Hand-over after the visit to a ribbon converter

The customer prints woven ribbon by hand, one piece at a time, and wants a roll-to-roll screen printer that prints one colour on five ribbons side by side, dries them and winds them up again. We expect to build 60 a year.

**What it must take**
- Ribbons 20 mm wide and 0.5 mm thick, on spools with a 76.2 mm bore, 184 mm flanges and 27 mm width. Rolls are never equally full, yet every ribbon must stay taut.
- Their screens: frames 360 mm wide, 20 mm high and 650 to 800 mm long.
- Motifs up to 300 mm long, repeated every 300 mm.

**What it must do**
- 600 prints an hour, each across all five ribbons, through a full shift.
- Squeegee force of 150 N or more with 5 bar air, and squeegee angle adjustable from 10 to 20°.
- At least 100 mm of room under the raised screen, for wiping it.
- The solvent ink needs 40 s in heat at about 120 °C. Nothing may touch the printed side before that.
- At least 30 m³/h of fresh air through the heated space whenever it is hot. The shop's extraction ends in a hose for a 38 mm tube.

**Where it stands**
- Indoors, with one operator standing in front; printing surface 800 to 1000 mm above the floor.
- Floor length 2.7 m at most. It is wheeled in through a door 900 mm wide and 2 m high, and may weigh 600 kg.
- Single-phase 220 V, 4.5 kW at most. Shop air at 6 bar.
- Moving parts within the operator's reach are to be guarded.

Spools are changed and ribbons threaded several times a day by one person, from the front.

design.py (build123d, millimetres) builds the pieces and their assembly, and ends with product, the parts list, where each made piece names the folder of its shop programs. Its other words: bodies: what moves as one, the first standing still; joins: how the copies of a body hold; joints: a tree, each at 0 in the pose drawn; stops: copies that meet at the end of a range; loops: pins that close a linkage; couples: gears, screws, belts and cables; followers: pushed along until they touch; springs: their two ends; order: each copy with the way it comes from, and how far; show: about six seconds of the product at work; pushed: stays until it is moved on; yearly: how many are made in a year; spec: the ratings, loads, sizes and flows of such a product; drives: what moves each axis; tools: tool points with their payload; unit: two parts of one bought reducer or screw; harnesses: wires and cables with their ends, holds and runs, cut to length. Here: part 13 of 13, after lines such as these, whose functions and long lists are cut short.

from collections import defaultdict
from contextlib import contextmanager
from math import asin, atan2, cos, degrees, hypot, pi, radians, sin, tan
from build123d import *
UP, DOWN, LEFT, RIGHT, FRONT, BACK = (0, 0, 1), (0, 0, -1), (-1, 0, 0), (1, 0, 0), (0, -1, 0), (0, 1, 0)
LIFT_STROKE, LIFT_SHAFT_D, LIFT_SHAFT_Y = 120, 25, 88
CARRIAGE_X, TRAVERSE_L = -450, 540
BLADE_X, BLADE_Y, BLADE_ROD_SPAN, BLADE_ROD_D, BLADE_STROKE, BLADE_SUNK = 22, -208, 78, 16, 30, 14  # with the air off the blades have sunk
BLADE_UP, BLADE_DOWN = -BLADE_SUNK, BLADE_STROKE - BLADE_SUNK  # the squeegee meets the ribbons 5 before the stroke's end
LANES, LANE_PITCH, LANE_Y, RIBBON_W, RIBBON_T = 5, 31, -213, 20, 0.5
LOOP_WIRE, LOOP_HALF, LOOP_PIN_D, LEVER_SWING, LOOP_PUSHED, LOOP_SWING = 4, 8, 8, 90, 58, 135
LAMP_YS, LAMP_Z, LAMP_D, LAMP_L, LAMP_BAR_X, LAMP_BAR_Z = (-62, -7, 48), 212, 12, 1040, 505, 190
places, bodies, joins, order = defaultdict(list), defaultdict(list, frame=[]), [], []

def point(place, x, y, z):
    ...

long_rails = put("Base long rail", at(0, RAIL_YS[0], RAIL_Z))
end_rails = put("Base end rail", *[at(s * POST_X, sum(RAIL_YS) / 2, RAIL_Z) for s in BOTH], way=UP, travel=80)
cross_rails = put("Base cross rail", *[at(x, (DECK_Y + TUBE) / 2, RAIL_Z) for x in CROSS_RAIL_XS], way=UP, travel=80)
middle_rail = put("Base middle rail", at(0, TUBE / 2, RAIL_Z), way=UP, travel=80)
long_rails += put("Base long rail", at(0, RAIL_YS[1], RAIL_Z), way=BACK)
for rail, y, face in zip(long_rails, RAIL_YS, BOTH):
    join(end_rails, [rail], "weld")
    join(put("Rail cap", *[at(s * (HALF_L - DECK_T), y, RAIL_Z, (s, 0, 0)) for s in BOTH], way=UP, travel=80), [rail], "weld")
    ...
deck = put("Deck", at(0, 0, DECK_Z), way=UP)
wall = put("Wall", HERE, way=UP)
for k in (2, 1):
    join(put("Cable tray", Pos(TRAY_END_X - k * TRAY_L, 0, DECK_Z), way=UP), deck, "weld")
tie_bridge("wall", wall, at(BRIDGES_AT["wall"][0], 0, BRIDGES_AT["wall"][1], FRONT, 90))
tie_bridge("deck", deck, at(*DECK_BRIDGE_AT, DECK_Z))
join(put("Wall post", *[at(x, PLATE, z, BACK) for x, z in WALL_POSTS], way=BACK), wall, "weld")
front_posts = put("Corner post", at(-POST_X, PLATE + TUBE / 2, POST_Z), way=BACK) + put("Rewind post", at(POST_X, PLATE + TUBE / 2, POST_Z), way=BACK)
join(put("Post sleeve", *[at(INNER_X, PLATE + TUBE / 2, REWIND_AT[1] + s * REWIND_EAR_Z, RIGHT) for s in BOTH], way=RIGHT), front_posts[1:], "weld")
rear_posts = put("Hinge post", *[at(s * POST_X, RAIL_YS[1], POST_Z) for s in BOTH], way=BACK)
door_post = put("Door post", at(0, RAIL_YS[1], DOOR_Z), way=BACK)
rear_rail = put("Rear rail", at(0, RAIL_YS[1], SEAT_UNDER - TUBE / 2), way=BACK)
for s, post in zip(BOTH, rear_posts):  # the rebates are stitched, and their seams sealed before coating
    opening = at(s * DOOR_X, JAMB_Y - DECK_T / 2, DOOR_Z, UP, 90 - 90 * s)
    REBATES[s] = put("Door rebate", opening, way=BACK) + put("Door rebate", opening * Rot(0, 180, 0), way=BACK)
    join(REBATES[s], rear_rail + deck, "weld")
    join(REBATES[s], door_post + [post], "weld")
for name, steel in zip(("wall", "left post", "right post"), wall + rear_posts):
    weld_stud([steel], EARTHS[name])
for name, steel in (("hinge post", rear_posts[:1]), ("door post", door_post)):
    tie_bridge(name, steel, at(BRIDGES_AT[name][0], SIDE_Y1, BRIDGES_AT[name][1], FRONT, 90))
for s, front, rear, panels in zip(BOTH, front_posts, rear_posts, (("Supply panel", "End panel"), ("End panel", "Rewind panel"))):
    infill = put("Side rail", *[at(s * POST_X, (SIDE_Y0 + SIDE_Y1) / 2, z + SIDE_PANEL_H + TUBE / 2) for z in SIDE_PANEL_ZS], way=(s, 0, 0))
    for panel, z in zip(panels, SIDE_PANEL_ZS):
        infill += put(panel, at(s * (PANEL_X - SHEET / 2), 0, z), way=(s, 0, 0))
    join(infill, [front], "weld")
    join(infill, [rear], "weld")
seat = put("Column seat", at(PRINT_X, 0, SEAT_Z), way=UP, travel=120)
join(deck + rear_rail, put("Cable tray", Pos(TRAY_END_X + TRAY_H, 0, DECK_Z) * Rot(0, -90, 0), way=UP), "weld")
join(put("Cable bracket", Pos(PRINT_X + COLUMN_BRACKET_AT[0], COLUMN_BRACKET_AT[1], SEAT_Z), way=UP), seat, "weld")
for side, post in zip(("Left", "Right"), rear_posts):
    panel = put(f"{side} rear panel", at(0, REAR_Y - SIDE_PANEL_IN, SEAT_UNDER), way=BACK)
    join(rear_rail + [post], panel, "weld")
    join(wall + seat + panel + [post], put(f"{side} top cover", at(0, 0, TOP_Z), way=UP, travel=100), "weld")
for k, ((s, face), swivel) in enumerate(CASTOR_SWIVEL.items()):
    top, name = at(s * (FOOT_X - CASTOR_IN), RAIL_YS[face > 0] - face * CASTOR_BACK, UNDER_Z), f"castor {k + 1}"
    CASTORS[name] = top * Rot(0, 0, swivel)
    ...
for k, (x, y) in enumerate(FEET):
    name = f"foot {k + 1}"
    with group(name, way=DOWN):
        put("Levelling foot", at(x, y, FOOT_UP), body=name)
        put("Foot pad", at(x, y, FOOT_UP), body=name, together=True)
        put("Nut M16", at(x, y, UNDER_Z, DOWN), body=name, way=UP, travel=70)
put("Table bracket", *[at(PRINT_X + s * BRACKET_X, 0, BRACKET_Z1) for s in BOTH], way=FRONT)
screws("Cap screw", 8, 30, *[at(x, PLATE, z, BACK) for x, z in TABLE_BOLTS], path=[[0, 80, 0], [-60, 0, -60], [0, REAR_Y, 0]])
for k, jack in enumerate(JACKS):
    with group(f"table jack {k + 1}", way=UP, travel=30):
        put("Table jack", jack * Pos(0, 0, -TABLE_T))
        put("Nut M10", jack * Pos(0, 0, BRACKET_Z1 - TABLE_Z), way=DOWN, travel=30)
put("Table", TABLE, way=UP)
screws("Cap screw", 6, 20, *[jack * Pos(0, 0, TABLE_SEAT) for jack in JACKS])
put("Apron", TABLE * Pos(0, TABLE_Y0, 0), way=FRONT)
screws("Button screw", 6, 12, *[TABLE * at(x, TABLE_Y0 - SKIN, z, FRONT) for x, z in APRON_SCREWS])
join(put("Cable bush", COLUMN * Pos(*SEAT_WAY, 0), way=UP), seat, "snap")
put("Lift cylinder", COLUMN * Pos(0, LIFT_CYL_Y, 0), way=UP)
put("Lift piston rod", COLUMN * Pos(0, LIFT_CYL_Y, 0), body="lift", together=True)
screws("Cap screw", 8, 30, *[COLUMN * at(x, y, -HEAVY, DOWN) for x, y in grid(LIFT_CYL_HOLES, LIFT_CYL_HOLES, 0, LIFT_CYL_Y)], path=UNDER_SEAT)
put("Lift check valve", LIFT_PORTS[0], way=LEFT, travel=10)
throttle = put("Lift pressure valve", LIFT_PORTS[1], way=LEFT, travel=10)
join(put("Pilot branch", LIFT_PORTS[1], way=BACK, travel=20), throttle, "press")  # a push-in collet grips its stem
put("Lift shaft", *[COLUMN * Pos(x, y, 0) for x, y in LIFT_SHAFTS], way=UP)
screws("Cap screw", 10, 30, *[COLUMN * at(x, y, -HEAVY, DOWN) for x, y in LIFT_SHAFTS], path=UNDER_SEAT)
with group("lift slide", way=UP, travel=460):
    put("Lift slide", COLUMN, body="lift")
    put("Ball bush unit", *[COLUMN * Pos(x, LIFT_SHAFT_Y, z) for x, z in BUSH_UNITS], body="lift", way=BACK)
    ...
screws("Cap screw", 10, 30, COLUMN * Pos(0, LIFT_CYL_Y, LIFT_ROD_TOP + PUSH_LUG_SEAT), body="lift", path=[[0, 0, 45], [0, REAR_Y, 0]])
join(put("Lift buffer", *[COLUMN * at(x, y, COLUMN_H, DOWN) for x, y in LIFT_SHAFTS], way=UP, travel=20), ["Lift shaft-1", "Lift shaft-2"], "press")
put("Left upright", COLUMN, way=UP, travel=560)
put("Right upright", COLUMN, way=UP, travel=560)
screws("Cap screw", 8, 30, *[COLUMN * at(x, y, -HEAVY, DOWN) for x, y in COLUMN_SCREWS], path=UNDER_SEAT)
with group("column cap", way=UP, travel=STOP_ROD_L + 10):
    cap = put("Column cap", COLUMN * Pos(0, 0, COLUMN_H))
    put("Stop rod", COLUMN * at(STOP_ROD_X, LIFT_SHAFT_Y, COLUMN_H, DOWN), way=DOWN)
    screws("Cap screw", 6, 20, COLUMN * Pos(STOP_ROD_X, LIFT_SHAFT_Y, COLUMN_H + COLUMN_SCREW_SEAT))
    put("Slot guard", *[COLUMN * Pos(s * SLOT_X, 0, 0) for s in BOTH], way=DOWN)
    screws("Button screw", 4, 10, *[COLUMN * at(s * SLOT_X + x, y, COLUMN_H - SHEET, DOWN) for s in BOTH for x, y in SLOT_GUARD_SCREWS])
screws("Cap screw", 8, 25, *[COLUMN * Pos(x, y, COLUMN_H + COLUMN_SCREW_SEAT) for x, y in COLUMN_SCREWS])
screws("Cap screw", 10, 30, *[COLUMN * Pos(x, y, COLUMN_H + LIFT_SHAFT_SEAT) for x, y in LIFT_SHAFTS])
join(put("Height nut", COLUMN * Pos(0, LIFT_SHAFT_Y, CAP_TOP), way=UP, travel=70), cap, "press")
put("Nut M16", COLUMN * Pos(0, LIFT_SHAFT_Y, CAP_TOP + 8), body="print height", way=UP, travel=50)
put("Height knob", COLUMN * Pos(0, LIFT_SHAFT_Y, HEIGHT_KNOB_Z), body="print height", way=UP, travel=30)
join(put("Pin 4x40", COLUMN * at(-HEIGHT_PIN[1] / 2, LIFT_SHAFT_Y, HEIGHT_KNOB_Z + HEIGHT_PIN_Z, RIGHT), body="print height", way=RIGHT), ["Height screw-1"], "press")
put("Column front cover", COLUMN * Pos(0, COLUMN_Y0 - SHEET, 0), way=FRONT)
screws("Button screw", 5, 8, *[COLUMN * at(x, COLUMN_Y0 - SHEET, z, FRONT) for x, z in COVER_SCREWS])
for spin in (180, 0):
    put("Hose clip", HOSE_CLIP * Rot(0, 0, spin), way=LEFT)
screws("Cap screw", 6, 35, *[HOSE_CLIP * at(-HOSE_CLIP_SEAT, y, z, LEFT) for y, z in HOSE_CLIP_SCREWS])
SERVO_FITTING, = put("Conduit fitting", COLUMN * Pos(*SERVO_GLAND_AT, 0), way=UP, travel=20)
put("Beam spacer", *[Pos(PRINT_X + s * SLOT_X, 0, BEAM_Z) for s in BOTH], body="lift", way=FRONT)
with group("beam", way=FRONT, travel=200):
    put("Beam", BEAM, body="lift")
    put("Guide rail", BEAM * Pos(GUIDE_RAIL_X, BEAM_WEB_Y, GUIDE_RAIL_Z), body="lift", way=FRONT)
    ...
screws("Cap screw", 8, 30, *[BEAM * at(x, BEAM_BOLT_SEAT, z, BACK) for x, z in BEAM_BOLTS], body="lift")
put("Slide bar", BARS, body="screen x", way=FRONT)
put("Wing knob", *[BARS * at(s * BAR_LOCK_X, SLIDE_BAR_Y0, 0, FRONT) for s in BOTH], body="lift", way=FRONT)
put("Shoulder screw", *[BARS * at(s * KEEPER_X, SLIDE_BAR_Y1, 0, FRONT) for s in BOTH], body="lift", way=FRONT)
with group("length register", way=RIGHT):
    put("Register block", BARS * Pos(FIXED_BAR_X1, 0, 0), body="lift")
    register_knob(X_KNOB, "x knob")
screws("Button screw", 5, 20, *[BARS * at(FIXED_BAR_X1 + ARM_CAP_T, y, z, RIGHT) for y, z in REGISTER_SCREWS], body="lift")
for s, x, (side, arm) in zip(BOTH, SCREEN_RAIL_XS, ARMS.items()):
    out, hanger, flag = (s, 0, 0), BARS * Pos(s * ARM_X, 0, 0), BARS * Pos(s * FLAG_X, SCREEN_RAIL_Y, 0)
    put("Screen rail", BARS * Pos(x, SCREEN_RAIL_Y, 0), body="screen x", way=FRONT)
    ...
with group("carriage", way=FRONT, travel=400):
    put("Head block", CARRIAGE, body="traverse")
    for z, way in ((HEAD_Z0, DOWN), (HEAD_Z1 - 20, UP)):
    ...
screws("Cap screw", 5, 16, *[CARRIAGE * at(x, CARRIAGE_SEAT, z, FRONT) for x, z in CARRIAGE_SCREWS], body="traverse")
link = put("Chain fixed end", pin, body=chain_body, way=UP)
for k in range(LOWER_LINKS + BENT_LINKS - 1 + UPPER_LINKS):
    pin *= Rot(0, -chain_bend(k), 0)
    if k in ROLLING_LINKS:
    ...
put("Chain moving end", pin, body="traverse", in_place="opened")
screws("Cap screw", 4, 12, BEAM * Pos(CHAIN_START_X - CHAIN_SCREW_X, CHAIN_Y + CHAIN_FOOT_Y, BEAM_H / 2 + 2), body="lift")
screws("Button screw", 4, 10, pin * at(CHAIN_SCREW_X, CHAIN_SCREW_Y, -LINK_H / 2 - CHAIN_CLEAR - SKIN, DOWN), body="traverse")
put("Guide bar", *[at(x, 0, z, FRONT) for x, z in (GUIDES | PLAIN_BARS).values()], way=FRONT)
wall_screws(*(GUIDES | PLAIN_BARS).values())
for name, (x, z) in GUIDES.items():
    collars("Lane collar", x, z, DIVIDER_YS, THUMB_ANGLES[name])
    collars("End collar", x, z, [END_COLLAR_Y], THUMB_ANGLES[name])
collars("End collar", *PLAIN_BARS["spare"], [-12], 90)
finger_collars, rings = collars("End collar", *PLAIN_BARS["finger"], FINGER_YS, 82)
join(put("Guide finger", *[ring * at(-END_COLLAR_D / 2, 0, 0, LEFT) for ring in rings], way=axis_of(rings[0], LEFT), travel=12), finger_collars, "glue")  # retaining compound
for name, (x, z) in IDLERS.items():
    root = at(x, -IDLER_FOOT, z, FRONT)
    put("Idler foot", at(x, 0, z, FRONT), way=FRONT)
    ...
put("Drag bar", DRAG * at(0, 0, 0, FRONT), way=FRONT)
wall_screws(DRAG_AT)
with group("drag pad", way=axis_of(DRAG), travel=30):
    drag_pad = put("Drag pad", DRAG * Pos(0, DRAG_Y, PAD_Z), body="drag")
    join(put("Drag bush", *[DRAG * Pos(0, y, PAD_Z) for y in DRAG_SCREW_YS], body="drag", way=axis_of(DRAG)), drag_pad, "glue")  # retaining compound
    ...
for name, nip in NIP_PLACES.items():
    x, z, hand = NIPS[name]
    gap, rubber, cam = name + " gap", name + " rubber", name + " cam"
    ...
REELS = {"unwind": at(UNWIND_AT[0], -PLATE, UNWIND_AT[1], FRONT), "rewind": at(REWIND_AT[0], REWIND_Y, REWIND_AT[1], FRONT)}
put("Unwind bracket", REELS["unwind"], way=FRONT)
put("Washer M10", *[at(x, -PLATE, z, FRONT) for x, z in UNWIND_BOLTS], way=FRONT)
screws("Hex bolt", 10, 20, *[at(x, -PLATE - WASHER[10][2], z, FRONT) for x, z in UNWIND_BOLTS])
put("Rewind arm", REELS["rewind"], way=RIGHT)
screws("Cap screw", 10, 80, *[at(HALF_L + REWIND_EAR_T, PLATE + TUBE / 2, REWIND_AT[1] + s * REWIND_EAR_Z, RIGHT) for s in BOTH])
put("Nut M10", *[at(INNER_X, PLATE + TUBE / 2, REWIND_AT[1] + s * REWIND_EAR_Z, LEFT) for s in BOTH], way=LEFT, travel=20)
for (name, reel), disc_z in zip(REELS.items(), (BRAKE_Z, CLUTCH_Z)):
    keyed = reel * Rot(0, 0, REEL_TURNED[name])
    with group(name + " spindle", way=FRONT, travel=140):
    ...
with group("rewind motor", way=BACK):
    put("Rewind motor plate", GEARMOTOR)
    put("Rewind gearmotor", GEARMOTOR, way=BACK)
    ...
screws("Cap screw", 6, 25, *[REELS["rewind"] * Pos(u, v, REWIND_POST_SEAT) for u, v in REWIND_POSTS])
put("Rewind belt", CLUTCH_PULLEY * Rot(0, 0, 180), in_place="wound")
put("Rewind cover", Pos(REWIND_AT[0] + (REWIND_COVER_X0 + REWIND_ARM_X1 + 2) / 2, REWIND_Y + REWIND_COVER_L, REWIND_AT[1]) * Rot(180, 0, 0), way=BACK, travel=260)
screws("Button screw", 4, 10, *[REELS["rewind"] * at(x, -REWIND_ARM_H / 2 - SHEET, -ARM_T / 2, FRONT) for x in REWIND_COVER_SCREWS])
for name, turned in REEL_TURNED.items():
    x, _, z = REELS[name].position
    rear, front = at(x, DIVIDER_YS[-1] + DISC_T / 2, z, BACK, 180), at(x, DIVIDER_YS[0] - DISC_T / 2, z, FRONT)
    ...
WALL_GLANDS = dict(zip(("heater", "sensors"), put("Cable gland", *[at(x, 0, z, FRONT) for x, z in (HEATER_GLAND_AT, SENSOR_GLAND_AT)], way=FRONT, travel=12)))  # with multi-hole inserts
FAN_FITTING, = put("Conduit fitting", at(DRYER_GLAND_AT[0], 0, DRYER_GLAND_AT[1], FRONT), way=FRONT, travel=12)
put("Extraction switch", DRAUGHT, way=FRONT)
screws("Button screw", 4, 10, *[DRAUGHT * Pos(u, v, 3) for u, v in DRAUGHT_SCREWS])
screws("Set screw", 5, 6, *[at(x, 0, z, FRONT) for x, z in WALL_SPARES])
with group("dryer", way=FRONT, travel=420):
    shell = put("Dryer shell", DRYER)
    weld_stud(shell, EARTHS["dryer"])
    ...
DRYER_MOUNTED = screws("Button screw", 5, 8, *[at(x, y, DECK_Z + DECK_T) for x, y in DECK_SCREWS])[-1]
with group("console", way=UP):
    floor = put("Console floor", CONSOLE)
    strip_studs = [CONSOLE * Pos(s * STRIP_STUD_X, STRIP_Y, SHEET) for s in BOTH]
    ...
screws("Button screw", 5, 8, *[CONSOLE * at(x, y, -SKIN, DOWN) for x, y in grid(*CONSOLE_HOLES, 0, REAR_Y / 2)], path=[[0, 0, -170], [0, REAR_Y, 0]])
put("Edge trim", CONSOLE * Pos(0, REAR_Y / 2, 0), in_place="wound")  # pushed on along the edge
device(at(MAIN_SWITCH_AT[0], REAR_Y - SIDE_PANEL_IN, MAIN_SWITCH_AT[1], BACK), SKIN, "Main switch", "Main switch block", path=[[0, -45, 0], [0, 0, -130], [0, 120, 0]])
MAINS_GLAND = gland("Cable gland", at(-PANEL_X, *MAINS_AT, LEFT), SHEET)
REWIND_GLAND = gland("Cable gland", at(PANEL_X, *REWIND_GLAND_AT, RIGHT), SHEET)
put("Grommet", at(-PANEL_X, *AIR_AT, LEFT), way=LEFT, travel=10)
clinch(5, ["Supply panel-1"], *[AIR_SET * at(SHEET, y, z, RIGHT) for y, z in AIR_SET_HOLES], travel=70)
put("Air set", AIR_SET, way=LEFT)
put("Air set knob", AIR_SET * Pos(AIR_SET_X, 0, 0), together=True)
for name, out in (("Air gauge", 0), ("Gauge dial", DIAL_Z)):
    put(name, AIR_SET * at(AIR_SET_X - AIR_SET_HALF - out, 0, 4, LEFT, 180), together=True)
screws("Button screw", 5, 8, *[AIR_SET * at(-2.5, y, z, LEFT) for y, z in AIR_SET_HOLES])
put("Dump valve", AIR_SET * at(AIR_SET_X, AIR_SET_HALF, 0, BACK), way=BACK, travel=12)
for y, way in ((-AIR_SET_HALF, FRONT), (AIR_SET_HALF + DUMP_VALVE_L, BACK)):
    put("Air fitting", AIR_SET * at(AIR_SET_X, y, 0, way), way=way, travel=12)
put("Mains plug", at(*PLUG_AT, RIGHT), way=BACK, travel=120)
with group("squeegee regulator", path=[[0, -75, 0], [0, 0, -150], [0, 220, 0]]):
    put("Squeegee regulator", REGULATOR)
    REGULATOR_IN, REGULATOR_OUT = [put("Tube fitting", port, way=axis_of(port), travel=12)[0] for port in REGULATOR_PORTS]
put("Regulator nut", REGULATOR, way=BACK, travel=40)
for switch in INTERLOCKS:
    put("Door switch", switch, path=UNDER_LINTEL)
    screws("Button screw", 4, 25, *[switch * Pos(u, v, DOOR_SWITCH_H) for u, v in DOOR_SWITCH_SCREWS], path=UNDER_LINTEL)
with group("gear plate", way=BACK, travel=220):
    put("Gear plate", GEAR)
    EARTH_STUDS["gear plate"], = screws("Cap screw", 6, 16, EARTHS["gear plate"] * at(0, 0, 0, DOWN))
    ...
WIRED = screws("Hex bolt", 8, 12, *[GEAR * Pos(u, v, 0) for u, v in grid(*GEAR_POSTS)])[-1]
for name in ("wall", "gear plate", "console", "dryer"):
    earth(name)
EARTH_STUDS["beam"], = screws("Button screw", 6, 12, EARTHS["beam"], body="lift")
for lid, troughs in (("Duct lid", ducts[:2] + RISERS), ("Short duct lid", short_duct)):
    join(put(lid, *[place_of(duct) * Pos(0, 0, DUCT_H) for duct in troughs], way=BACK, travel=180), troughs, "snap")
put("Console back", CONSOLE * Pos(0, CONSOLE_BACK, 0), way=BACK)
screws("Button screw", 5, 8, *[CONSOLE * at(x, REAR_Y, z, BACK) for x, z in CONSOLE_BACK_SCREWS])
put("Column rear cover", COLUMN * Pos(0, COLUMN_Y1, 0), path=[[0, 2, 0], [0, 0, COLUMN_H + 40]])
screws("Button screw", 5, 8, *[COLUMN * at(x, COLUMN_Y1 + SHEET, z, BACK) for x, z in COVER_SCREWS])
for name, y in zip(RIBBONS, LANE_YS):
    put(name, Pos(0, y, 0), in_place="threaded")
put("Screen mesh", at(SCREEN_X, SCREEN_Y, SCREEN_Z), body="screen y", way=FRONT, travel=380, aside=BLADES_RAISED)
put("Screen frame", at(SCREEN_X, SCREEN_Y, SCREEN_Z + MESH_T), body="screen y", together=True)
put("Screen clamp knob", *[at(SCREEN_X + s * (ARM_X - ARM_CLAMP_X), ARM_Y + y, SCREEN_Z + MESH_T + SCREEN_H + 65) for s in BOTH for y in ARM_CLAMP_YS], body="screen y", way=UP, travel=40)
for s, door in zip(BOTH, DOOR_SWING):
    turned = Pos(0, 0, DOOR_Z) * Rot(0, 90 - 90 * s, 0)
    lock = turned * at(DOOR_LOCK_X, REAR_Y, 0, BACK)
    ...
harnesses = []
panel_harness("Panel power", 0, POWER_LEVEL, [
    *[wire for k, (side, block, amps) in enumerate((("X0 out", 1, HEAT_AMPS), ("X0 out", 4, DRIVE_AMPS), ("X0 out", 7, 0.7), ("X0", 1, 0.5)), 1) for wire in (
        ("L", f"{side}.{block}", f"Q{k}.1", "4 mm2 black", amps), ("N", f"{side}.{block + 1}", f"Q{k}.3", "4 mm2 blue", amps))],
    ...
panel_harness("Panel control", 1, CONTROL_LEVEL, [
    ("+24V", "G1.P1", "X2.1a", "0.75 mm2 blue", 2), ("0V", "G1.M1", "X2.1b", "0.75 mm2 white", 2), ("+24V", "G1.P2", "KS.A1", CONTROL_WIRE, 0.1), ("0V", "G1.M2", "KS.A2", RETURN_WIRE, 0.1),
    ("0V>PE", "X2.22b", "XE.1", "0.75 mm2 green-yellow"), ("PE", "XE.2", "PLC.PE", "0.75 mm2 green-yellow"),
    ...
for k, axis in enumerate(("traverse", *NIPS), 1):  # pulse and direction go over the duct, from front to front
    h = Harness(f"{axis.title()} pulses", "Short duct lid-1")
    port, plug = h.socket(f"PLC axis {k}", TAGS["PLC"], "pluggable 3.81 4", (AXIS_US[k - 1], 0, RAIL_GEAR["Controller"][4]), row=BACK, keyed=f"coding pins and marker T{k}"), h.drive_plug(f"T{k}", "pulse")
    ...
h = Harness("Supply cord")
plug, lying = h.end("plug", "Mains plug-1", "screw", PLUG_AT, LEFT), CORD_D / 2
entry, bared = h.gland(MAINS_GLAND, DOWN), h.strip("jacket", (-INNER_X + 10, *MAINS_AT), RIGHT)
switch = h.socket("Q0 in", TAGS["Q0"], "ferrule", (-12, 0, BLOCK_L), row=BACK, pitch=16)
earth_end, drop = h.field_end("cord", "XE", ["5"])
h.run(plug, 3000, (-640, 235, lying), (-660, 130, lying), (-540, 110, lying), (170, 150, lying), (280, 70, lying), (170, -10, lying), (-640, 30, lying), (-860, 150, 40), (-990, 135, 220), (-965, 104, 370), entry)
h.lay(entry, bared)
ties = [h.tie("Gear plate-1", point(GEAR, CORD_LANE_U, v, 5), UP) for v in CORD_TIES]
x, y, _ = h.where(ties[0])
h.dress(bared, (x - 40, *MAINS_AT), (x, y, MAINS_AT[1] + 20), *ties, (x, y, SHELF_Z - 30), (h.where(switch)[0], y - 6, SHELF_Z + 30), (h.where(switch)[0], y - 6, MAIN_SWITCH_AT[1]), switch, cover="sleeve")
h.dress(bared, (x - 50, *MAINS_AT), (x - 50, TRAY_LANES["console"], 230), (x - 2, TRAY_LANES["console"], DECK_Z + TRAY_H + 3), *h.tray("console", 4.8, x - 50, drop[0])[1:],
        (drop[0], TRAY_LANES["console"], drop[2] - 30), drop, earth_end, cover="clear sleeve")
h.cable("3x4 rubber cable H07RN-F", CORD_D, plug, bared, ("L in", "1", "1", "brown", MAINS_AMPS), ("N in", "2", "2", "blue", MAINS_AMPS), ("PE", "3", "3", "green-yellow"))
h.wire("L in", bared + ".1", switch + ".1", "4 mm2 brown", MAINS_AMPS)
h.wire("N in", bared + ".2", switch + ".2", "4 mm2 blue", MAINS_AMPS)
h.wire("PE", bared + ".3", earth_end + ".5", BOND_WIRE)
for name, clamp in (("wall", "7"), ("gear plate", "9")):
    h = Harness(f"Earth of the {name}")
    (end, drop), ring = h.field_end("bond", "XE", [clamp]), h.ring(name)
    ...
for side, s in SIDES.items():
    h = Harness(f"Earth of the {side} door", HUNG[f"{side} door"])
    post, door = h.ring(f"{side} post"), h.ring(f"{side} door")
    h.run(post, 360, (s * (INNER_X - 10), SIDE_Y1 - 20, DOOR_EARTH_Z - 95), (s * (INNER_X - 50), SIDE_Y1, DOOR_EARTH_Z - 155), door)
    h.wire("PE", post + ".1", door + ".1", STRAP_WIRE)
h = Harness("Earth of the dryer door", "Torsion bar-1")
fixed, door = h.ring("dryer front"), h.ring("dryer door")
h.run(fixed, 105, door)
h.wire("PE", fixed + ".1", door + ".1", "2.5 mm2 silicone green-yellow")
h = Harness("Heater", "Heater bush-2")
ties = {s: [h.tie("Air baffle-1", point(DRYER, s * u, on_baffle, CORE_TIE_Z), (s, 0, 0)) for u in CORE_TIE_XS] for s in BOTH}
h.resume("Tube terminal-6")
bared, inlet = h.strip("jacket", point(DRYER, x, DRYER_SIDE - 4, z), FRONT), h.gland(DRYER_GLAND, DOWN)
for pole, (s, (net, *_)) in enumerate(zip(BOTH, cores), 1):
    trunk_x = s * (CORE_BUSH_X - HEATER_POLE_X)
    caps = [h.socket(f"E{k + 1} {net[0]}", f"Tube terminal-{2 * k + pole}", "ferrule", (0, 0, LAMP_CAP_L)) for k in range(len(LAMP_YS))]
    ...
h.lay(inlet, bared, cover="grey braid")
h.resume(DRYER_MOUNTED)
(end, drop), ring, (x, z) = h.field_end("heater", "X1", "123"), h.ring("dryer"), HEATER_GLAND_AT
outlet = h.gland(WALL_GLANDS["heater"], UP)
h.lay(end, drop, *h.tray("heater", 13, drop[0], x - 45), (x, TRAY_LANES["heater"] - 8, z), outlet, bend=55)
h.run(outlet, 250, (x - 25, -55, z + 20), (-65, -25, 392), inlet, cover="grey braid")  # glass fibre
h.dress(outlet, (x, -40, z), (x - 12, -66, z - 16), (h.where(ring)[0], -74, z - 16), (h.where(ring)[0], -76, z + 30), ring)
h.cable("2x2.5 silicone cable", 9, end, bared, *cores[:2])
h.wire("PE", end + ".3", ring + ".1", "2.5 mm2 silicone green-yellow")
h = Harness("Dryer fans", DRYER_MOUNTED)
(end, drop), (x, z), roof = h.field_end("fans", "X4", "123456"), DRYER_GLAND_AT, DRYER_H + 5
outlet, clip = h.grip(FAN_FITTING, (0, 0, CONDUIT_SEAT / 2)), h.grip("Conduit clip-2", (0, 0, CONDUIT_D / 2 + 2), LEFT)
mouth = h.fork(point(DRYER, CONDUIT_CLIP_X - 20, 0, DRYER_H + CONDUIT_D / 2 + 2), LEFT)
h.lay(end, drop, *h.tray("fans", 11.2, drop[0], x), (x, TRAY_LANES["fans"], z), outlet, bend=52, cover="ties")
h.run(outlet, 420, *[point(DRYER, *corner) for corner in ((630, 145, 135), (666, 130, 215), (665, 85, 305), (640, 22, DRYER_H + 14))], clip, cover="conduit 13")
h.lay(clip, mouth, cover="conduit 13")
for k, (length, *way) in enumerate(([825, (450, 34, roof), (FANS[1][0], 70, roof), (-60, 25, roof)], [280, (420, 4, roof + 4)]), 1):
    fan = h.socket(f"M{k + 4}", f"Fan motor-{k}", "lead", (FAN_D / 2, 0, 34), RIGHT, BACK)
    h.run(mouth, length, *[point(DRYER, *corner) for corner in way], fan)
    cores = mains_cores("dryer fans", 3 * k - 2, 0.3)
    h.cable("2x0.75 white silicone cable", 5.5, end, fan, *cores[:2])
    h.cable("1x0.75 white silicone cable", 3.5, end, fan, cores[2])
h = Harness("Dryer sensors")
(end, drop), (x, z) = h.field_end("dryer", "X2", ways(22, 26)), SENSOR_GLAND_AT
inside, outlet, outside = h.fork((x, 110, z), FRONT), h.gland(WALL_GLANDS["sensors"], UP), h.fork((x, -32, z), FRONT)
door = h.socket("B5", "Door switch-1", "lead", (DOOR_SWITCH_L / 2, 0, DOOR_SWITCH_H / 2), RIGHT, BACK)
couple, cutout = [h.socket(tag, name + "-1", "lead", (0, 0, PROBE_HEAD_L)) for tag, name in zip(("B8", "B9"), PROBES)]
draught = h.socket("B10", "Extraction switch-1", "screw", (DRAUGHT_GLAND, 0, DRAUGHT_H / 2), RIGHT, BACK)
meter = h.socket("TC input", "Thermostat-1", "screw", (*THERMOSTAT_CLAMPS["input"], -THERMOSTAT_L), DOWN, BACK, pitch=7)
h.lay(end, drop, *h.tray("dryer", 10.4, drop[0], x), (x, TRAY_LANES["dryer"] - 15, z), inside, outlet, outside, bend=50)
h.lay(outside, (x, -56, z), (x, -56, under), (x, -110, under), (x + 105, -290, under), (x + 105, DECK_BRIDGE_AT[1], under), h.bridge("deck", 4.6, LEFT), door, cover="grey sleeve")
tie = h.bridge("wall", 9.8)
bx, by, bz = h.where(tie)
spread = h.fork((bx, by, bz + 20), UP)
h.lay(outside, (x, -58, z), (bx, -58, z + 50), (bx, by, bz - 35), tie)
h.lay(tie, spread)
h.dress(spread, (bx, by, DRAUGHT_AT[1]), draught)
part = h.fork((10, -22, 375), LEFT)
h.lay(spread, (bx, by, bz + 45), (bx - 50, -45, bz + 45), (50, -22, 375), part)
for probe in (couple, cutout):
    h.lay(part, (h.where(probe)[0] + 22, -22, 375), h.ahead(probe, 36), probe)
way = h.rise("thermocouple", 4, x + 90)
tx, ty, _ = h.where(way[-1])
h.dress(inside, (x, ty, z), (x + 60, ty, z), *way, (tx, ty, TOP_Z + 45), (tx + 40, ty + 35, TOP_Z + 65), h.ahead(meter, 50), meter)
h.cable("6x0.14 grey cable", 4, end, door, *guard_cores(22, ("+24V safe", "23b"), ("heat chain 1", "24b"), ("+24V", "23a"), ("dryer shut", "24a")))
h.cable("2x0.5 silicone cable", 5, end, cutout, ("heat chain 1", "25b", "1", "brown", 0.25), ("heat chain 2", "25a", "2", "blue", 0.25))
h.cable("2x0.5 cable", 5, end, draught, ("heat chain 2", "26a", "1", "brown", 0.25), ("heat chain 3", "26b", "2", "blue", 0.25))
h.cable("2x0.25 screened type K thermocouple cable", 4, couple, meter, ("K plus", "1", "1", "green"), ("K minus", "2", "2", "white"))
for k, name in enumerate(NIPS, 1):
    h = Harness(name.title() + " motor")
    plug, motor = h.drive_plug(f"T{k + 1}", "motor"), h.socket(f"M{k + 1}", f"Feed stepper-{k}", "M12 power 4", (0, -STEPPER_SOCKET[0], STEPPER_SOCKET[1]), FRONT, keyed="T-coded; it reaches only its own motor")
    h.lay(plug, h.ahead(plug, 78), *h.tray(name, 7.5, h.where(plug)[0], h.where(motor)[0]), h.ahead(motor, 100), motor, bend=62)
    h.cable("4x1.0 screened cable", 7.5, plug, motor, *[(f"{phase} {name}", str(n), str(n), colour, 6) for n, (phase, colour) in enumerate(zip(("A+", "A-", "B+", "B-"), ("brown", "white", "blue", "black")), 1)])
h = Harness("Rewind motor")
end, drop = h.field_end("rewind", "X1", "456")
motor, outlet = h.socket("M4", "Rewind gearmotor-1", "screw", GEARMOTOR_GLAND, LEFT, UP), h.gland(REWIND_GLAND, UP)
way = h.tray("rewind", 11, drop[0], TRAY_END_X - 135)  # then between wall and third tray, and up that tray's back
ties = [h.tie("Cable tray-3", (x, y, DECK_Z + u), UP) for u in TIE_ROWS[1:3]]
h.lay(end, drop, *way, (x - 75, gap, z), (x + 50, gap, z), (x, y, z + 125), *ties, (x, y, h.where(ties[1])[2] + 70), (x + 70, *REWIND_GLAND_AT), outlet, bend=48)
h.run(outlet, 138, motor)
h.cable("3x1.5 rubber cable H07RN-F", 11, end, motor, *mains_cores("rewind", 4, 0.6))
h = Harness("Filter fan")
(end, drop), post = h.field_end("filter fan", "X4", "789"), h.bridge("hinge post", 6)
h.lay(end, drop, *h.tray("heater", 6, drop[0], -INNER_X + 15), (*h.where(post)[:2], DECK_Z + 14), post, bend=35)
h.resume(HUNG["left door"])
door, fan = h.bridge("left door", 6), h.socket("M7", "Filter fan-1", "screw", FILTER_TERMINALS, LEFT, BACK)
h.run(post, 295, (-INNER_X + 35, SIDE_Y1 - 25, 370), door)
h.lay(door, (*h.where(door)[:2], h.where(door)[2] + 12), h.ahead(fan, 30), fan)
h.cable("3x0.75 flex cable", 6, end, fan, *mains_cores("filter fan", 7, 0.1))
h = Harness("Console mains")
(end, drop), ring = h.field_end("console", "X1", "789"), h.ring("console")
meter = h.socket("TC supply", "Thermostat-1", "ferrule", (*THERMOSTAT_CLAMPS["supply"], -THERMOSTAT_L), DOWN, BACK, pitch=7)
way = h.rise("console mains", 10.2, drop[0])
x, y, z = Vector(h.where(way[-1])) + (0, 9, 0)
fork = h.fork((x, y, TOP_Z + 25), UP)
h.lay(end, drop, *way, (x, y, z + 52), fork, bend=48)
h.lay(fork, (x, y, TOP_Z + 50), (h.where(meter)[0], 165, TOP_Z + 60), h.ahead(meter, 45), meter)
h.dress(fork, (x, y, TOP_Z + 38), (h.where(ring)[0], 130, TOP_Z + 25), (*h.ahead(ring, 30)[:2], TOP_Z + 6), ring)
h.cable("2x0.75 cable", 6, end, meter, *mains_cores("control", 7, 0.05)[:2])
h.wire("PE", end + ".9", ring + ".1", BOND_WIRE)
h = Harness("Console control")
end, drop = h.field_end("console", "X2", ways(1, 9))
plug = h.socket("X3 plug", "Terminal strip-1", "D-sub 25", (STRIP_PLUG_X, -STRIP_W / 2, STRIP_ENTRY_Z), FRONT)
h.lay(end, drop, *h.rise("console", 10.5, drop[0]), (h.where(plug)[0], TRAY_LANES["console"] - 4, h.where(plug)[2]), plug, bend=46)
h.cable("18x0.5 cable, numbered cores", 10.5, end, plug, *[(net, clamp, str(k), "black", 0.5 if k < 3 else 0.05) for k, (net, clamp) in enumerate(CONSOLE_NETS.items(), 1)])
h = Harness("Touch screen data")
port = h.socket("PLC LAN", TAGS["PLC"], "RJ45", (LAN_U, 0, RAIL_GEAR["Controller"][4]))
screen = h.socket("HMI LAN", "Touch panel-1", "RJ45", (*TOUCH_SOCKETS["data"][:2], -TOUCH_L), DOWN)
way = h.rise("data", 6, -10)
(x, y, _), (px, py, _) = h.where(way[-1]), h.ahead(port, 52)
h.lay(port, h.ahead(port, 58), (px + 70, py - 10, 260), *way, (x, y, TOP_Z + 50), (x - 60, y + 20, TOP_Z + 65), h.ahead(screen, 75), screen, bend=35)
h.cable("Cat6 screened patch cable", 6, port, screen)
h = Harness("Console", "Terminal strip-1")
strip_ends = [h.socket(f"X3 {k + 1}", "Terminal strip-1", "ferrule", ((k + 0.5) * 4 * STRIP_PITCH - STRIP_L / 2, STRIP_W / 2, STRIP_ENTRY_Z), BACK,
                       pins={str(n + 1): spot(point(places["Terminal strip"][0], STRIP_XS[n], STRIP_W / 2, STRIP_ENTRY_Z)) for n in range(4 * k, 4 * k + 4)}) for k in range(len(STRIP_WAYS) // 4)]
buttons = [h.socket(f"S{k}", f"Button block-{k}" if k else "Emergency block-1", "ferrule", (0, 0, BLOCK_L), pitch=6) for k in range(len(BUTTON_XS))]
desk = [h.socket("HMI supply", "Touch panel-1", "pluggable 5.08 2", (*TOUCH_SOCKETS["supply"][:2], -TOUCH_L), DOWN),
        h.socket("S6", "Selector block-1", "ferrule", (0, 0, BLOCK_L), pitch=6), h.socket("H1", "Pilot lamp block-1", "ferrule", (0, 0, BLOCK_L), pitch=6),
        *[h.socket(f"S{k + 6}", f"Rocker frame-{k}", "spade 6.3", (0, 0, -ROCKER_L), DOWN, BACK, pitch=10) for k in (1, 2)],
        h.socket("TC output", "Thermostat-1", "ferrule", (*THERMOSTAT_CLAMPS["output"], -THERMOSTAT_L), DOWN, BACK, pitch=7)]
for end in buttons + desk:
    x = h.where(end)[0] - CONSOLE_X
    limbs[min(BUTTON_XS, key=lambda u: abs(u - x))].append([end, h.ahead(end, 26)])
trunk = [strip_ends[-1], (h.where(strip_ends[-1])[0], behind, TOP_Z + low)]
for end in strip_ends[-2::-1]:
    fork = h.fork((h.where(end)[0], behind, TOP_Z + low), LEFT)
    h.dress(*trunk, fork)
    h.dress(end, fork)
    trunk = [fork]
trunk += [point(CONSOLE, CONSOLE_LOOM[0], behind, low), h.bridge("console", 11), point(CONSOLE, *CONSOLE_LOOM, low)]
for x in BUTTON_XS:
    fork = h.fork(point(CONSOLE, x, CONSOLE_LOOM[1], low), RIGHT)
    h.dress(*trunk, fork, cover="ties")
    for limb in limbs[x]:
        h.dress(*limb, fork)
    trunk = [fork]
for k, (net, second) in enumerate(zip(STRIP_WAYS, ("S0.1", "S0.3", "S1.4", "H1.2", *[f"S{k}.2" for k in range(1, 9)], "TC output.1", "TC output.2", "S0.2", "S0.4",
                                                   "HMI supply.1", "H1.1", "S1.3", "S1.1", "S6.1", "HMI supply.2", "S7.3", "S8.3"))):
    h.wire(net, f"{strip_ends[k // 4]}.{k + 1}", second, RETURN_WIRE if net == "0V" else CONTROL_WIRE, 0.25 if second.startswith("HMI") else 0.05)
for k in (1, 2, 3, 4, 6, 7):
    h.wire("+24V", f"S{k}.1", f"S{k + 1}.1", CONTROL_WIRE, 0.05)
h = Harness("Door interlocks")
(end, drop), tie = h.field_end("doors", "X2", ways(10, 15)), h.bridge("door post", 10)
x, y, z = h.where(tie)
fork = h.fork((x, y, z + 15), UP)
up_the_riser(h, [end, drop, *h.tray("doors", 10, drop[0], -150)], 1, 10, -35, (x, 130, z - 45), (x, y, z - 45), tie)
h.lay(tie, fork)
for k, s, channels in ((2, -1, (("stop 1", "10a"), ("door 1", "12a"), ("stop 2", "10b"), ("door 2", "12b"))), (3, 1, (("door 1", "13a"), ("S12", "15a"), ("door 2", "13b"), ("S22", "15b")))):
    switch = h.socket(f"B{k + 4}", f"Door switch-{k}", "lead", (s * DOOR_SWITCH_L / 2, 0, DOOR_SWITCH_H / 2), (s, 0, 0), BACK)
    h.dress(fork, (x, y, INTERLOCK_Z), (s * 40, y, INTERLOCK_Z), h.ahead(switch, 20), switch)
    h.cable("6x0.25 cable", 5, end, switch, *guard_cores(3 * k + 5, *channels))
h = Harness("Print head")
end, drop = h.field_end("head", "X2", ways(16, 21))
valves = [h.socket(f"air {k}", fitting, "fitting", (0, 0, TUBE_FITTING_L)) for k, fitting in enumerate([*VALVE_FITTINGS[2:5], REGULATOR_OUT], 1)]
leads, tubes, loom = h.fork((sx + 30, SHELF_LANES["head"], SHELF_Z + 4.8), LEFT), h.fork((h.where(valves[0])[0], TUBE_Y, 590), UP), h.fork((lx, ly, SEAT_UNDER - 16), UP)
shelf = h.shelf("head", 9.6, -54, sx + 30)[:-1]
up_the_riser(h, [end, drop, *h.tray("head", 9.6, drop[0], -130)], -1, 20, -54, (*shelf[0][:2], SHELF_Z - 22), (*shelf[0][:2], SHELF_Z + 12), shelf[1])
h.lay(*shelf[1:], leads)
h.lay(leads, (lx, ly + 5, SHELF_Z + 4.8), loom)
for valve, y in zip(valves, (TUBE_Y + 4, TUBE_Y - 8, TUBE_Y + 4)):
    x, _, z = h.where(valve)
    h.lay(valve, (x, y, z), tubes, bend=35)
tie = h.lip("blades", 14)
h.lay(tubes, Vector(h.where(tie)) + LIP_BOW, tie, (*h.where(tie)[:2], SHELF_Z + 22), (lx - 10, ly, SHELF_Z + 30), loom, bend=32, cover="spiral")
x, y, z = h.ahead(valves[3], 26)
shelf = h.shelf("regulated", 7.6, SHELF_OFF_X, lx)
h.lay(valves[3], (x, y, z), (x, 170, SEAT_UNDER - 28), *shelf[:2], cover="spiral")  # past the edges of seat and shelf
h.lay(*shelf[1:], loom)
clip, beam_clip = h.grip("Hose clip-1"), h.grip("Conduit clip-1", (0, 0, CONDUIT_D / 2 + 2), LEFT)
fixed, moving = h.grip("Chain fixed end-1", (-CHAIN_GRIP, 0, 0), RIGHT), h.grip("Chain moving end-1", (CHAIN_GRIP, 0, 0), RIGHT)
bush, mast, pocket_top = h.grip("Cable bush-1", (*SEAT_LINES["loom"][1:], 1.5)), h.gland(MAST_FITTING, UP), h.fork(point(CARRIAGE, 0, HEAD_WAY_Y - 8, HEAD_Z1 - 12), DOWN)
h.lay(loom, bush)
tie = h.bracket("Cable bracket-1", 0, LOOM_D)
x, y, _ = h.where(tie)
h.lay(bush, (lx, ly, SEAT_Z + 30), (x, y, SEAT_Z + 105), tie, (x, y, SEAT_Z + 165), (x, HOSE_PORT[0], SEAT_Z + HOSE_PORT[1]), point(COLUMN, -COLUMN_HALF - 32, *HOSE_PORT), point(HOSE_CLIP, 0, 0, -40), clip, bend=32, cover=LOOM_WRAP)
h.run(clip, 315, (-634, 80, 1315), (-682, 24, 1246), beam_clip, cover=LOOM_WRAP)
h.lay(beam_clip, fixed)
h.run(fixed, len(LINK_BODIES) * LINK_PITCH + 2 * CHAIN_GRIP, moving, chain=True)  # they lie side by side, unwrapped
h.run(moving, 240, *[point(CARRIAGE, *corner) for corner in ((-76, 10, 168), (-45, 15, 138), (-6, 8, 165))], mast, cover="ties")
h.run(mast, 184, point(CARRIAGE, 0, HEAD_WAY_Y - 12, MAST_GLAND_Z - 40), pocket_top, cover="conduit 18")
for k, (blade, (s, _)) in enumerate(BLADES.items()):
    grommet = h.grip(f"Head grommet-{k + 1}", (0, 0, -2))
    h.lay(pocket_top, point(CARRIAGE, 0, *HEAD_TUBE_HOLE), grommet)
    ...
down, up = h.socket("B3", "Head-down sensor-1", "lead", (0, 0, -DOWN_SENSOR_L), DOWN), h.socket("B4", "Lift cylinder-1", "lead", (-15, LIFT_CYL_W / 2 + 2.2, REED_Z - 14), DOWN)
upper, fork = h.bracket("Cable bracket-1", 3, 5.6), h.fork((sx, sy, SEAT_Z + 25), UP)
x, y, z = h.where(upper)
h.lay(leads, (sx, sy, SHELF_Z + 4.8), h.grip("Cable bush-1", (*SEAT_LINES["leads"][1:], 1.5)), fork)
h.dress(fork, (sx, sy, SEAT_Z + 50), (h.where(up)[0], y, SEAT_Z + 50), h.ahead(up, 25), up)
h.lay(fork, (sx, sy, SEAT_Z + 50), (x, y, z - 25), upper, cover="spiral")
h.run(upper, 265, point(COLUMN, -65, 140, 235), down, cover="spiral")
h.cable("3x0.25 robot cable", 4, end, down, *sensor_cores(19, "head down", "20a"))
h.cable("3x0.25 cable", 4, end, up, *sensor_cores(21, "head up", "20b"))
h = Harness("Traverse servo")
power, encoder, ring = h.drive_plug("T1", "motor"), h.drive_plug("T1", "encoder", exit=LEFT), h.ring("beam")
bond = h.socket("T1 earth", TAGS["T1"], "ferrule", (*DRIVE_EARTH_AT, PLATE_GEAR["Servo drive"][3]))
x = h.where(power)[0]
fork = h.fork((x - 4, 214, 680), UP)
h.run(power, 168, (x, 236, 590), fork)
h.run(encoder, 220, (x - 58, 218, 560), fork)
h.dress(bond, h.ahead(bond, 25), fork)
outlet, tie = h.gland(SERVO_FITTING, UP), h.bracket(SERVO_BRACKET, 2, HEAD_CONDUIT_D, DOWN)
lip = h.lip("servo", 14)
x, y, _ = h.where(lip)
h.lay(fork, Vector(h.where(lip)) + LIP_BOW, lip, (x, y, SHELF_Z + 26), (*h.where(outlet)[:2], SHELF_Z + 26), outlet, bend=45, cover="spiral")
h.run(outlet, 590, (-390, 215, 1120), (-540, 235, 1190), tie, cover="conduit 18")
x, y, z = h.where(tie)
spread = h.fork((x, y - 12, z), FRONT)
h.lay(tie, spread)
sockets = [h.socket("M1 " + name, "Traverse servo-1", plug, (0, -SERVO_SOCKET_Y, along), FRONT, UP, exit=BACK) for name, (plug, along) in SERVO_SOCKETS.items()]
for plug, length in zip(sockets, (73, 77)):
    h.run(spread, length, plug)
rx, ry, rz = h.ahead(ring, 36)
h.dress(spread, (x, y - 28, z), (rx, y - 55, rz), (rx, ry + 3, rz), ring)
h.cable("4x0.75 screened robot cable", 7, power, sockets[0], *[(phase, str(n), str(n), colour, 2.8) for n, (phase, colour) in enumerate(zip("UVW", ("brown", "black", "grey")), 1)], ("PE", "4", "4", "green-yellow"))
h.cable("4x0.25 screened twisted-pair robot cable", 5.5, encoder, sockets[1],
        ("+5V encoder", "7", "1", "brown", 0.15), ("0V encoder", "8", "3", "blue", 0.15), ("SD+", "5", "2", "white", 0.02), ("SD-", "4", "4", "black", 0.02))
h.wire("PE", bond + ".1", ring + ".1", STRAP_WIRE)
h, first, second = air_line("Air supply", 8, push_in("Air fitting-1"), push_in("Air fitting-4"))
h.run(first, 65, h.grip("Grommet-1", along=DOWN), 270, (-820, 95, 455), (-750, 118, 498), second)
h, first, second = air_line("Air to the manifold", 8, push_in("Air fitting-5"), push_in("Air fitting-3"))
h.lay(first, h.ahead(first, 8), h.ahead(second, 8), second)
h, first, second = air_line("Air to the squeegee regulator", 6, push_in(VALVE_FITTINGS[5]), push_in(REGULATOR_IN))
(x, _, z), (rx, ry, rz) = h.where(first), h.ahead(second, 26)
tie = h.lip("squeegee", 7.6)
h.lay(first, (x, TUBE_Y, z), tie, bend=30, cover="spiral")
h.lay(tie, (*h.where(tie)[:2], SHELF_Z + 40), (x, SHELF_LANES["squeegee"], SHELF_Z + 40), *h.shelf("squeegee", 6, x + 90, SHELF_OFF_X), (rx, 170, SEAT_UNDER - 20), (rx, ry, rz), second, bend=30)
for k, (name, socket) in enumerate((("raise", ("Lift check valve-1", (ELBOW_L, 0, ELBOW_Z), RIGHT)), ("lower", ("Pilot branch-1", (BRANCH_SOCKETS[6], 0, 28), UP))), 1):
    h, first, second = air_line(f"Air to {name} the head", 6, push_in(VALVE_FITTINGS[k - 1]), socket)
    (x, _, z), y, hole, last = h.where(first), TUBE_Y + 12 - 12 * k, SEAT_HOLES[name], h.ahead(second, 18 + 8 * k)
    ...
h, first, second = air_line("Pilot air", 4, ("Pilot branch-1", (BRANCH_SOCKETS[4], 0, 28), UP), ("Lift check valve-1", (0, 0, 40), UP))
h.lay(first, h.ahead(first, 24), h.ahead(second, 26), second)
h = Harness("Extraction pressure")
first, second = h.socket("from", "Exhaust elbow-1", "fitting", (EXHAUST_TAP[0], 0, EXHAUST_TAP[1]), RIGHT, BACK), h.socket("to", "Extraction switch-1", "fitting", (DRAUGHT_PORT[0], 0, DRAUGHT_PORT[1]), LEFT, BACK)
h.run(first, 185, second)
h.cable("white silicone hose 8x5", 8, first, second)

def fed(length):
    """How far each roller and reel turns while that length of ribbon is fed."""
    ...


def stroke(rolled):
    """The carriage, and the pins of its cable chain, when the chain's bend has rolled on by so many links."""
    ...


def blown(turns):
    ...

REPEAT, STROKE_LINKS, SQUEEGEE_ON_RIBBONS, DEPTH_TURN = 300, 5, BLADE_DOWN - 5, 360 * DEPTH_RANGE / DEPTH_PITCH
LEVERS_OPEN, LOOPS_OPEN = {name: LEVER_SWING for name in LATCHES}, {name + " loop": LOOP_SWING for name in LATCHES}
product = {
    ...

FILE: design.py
    # Mains: 220 V, 18 A, by the cord at the left end, through the main switch to the terminals and four breakers (heat 16 A, drives 10 A, fans 2 A, control 2 A).
    #   Heat: contactor 1 and the solid state relay to three 900 W tubes (12.3 A), by the gland behind the dryer. The temperature controller
    #     reads the thermocouple and switches the relay, whose return the controller opens when feeding stops; the cut-out, the door switch, the extraction switch and a controller output,
    #     which waits for a purge of 60 s and drops when the ribbons have stood for longer than a cycle, lie in the contactor's coil circuit.
    #   Drives: contactor 2, which the emergency stop drops through the safety relay, to the servo drive (400 W; motor and encoder cables by their own conduit behind the column), the 48 V supply
    #     and, by relay 3, the 60 W rewind gearmotor (gland in the right end), which runs while the nips feed. The interlocks of both rear doors lie in the same loop of the safety relay as the emergency stop.
    #   Fans: relays 1 and 2 to both 45 W fans (dryer conduit, white leads) and to the 19 W filter fan (left rear door); they run on after a stop.
    #   Control: to the 24 V supply and, by its own cable to the console, the temperature controller. Mains, signal and earth have each their own row of terminals.
    #   Earth: the cord's core to the earth terminals; 4 mm2 from there to wall, gear plate and console, and from the servo drive to the beam; 2.5 mm2 to the dryer;
    #     a core to every 220 V motor, drive and supply; a strap across the hinge of each of the three doors.
    # 48 V, 10 A: to both stepper drives, and from each by its own cable to a feed stepper.
    # 24 V, 2.5 A: controller, touch screen and buttons (console loom), the lift's reed switch and head-down sensor, and both stroke sensors (column loom, cable chain).
    #   The safety relay feeds the soft-start valve and the common of the three valves, whose returns the controller switches.
    # Air, 5 bar: lockable dump valve, filter-regulator, 8 mm tube to the soft-start valve and on to the valves' manifold (three silencers), 6 mm tubes to the lift cylinder
    #   (pilot check valve below; pressure valve above, 1 bar, so the head comes down with 740 N) and through the cable chain to both blade cylinders; the squeegee presses through its own regulator (0.5 to 5 bar).
    #   An emergency stop or a mains failure vents the manifold: no cylinder is driven, and the check valve holds the head where it is.
    "harnesses": harnesses,
    "order": order,
    "show": [
        {"move": {"flood": BLADE_DOWN, "squeegee": BLADE_UP, "lift": LIFT_STROKE}, "seconds": 0.8},
        *[{"move": {**fed(REPEAT * k / STROKE_LINKS), **stroke(k), **blown(k)}, "seconds": 0.3, "steady": True} for k in range(1, STROKE_LINKS + 1)],
        {"move": {"flood": BLADE_UP, "lift": 0}, "seconds": 0.8},
        {"move": {"squeegee": SQUEEGEE_ON_RIBBONS}, "seconds": 0.3},
        *[{"move": {**stroke(STROKE_LINKS - k), **blown(STROKE_LINKS + k)}, "seconds": 0.25, "steady": True} for k in range(1, STROKE_LINKS + 1)],
        {"move": {"squeegee": BLADE_UP}, "seconds": 0.3},
        {"move": LEVERS_OPEN | {name: LOOP_PUSHED for name in LOOPS_OPEN}, "seconds": 0.4},
        {"move": LOOPS_OPEN, "seconds": 0.3},
        {"move": {"dryer door": 90}, "seconds": 1},
    ],
    "spec": {
        "grams": 480000,
        "size": [2385, 790, 1520], "volts": 220, "watts": 3900, "hot": {f"Infrared tube-{k + 1}": 550 for k in range(len(LAMP_YS))},
        "work": [{"drive": "lift", "by": "fluid", "out": "lift", "travel": LIFT_STROKE, "newtons": 450, "rated": 1400},  # the head with a full screen
                 {"drive": "traverse", "by": "motor", "out": "traverse", "travel": TRAVERSE_L, "newtons": 110, "rated": 300},  # the squeegee's drag
                 {"drive": "squeegee", "by": "fluid", "out": "squeegee yoke", "travel": BLADE_STROKE, "newtons": 130, "rated": 185}],
        "flows": [{"of": "air", "bar": 6, "in": point(places["Air fitting"][1], 0, 0, 16), "out": point(places["Air fitting"][0], 0, 0, 16), "bore": 5}],
        "mates": [["Dump valve-1", "G1/4 port"], ["Console shell-1", "22 hole"], ["Feed motor plate-1", "NEMA 34 mount"], ["Worm box-1", "servo 60 input"],
                  ["Beam-1", "rail bed 20"], ["Saddle-1", "square block 20 table"], ["Traverse shaft-1", "keyed shaft 14"], ["Core adaptor-1", "keyed hub 30"],
                  ["Spindle housing-1", "housing seat 6005"], ["Nip plate-1", "housing seat 6004"], ["Feed roller-1", "shaft seat 6004"]],
        "loads": [
            {"on": "Squeegee holder-1", "newtons": 185, "way": list(UP)}, {"on": "Table-1", "newtons": 185, "way": list(DOWN)},  # the squeegee at 5 bar
            {"on": "Squeegee holder-1", "newtons": 110, "way": list(RIGHT)}, {"on": "Screen frame-1", "newtons": 60, "way": list(DOWN)},  # its drag; ink and the mesh's pull
            {"on": "Idler tube-3", "newtons": 80, "way": list(LEFT)},  # five ribbons at 8 N, turned right round
            *[{"on": f"{name.title()} spindle-1", "newtons": 100, "way": list(DOWN), "at": [reel.position.X, LANE_Y, reel.position.Z]} for name, reel in REELS.items()]],
    },
}
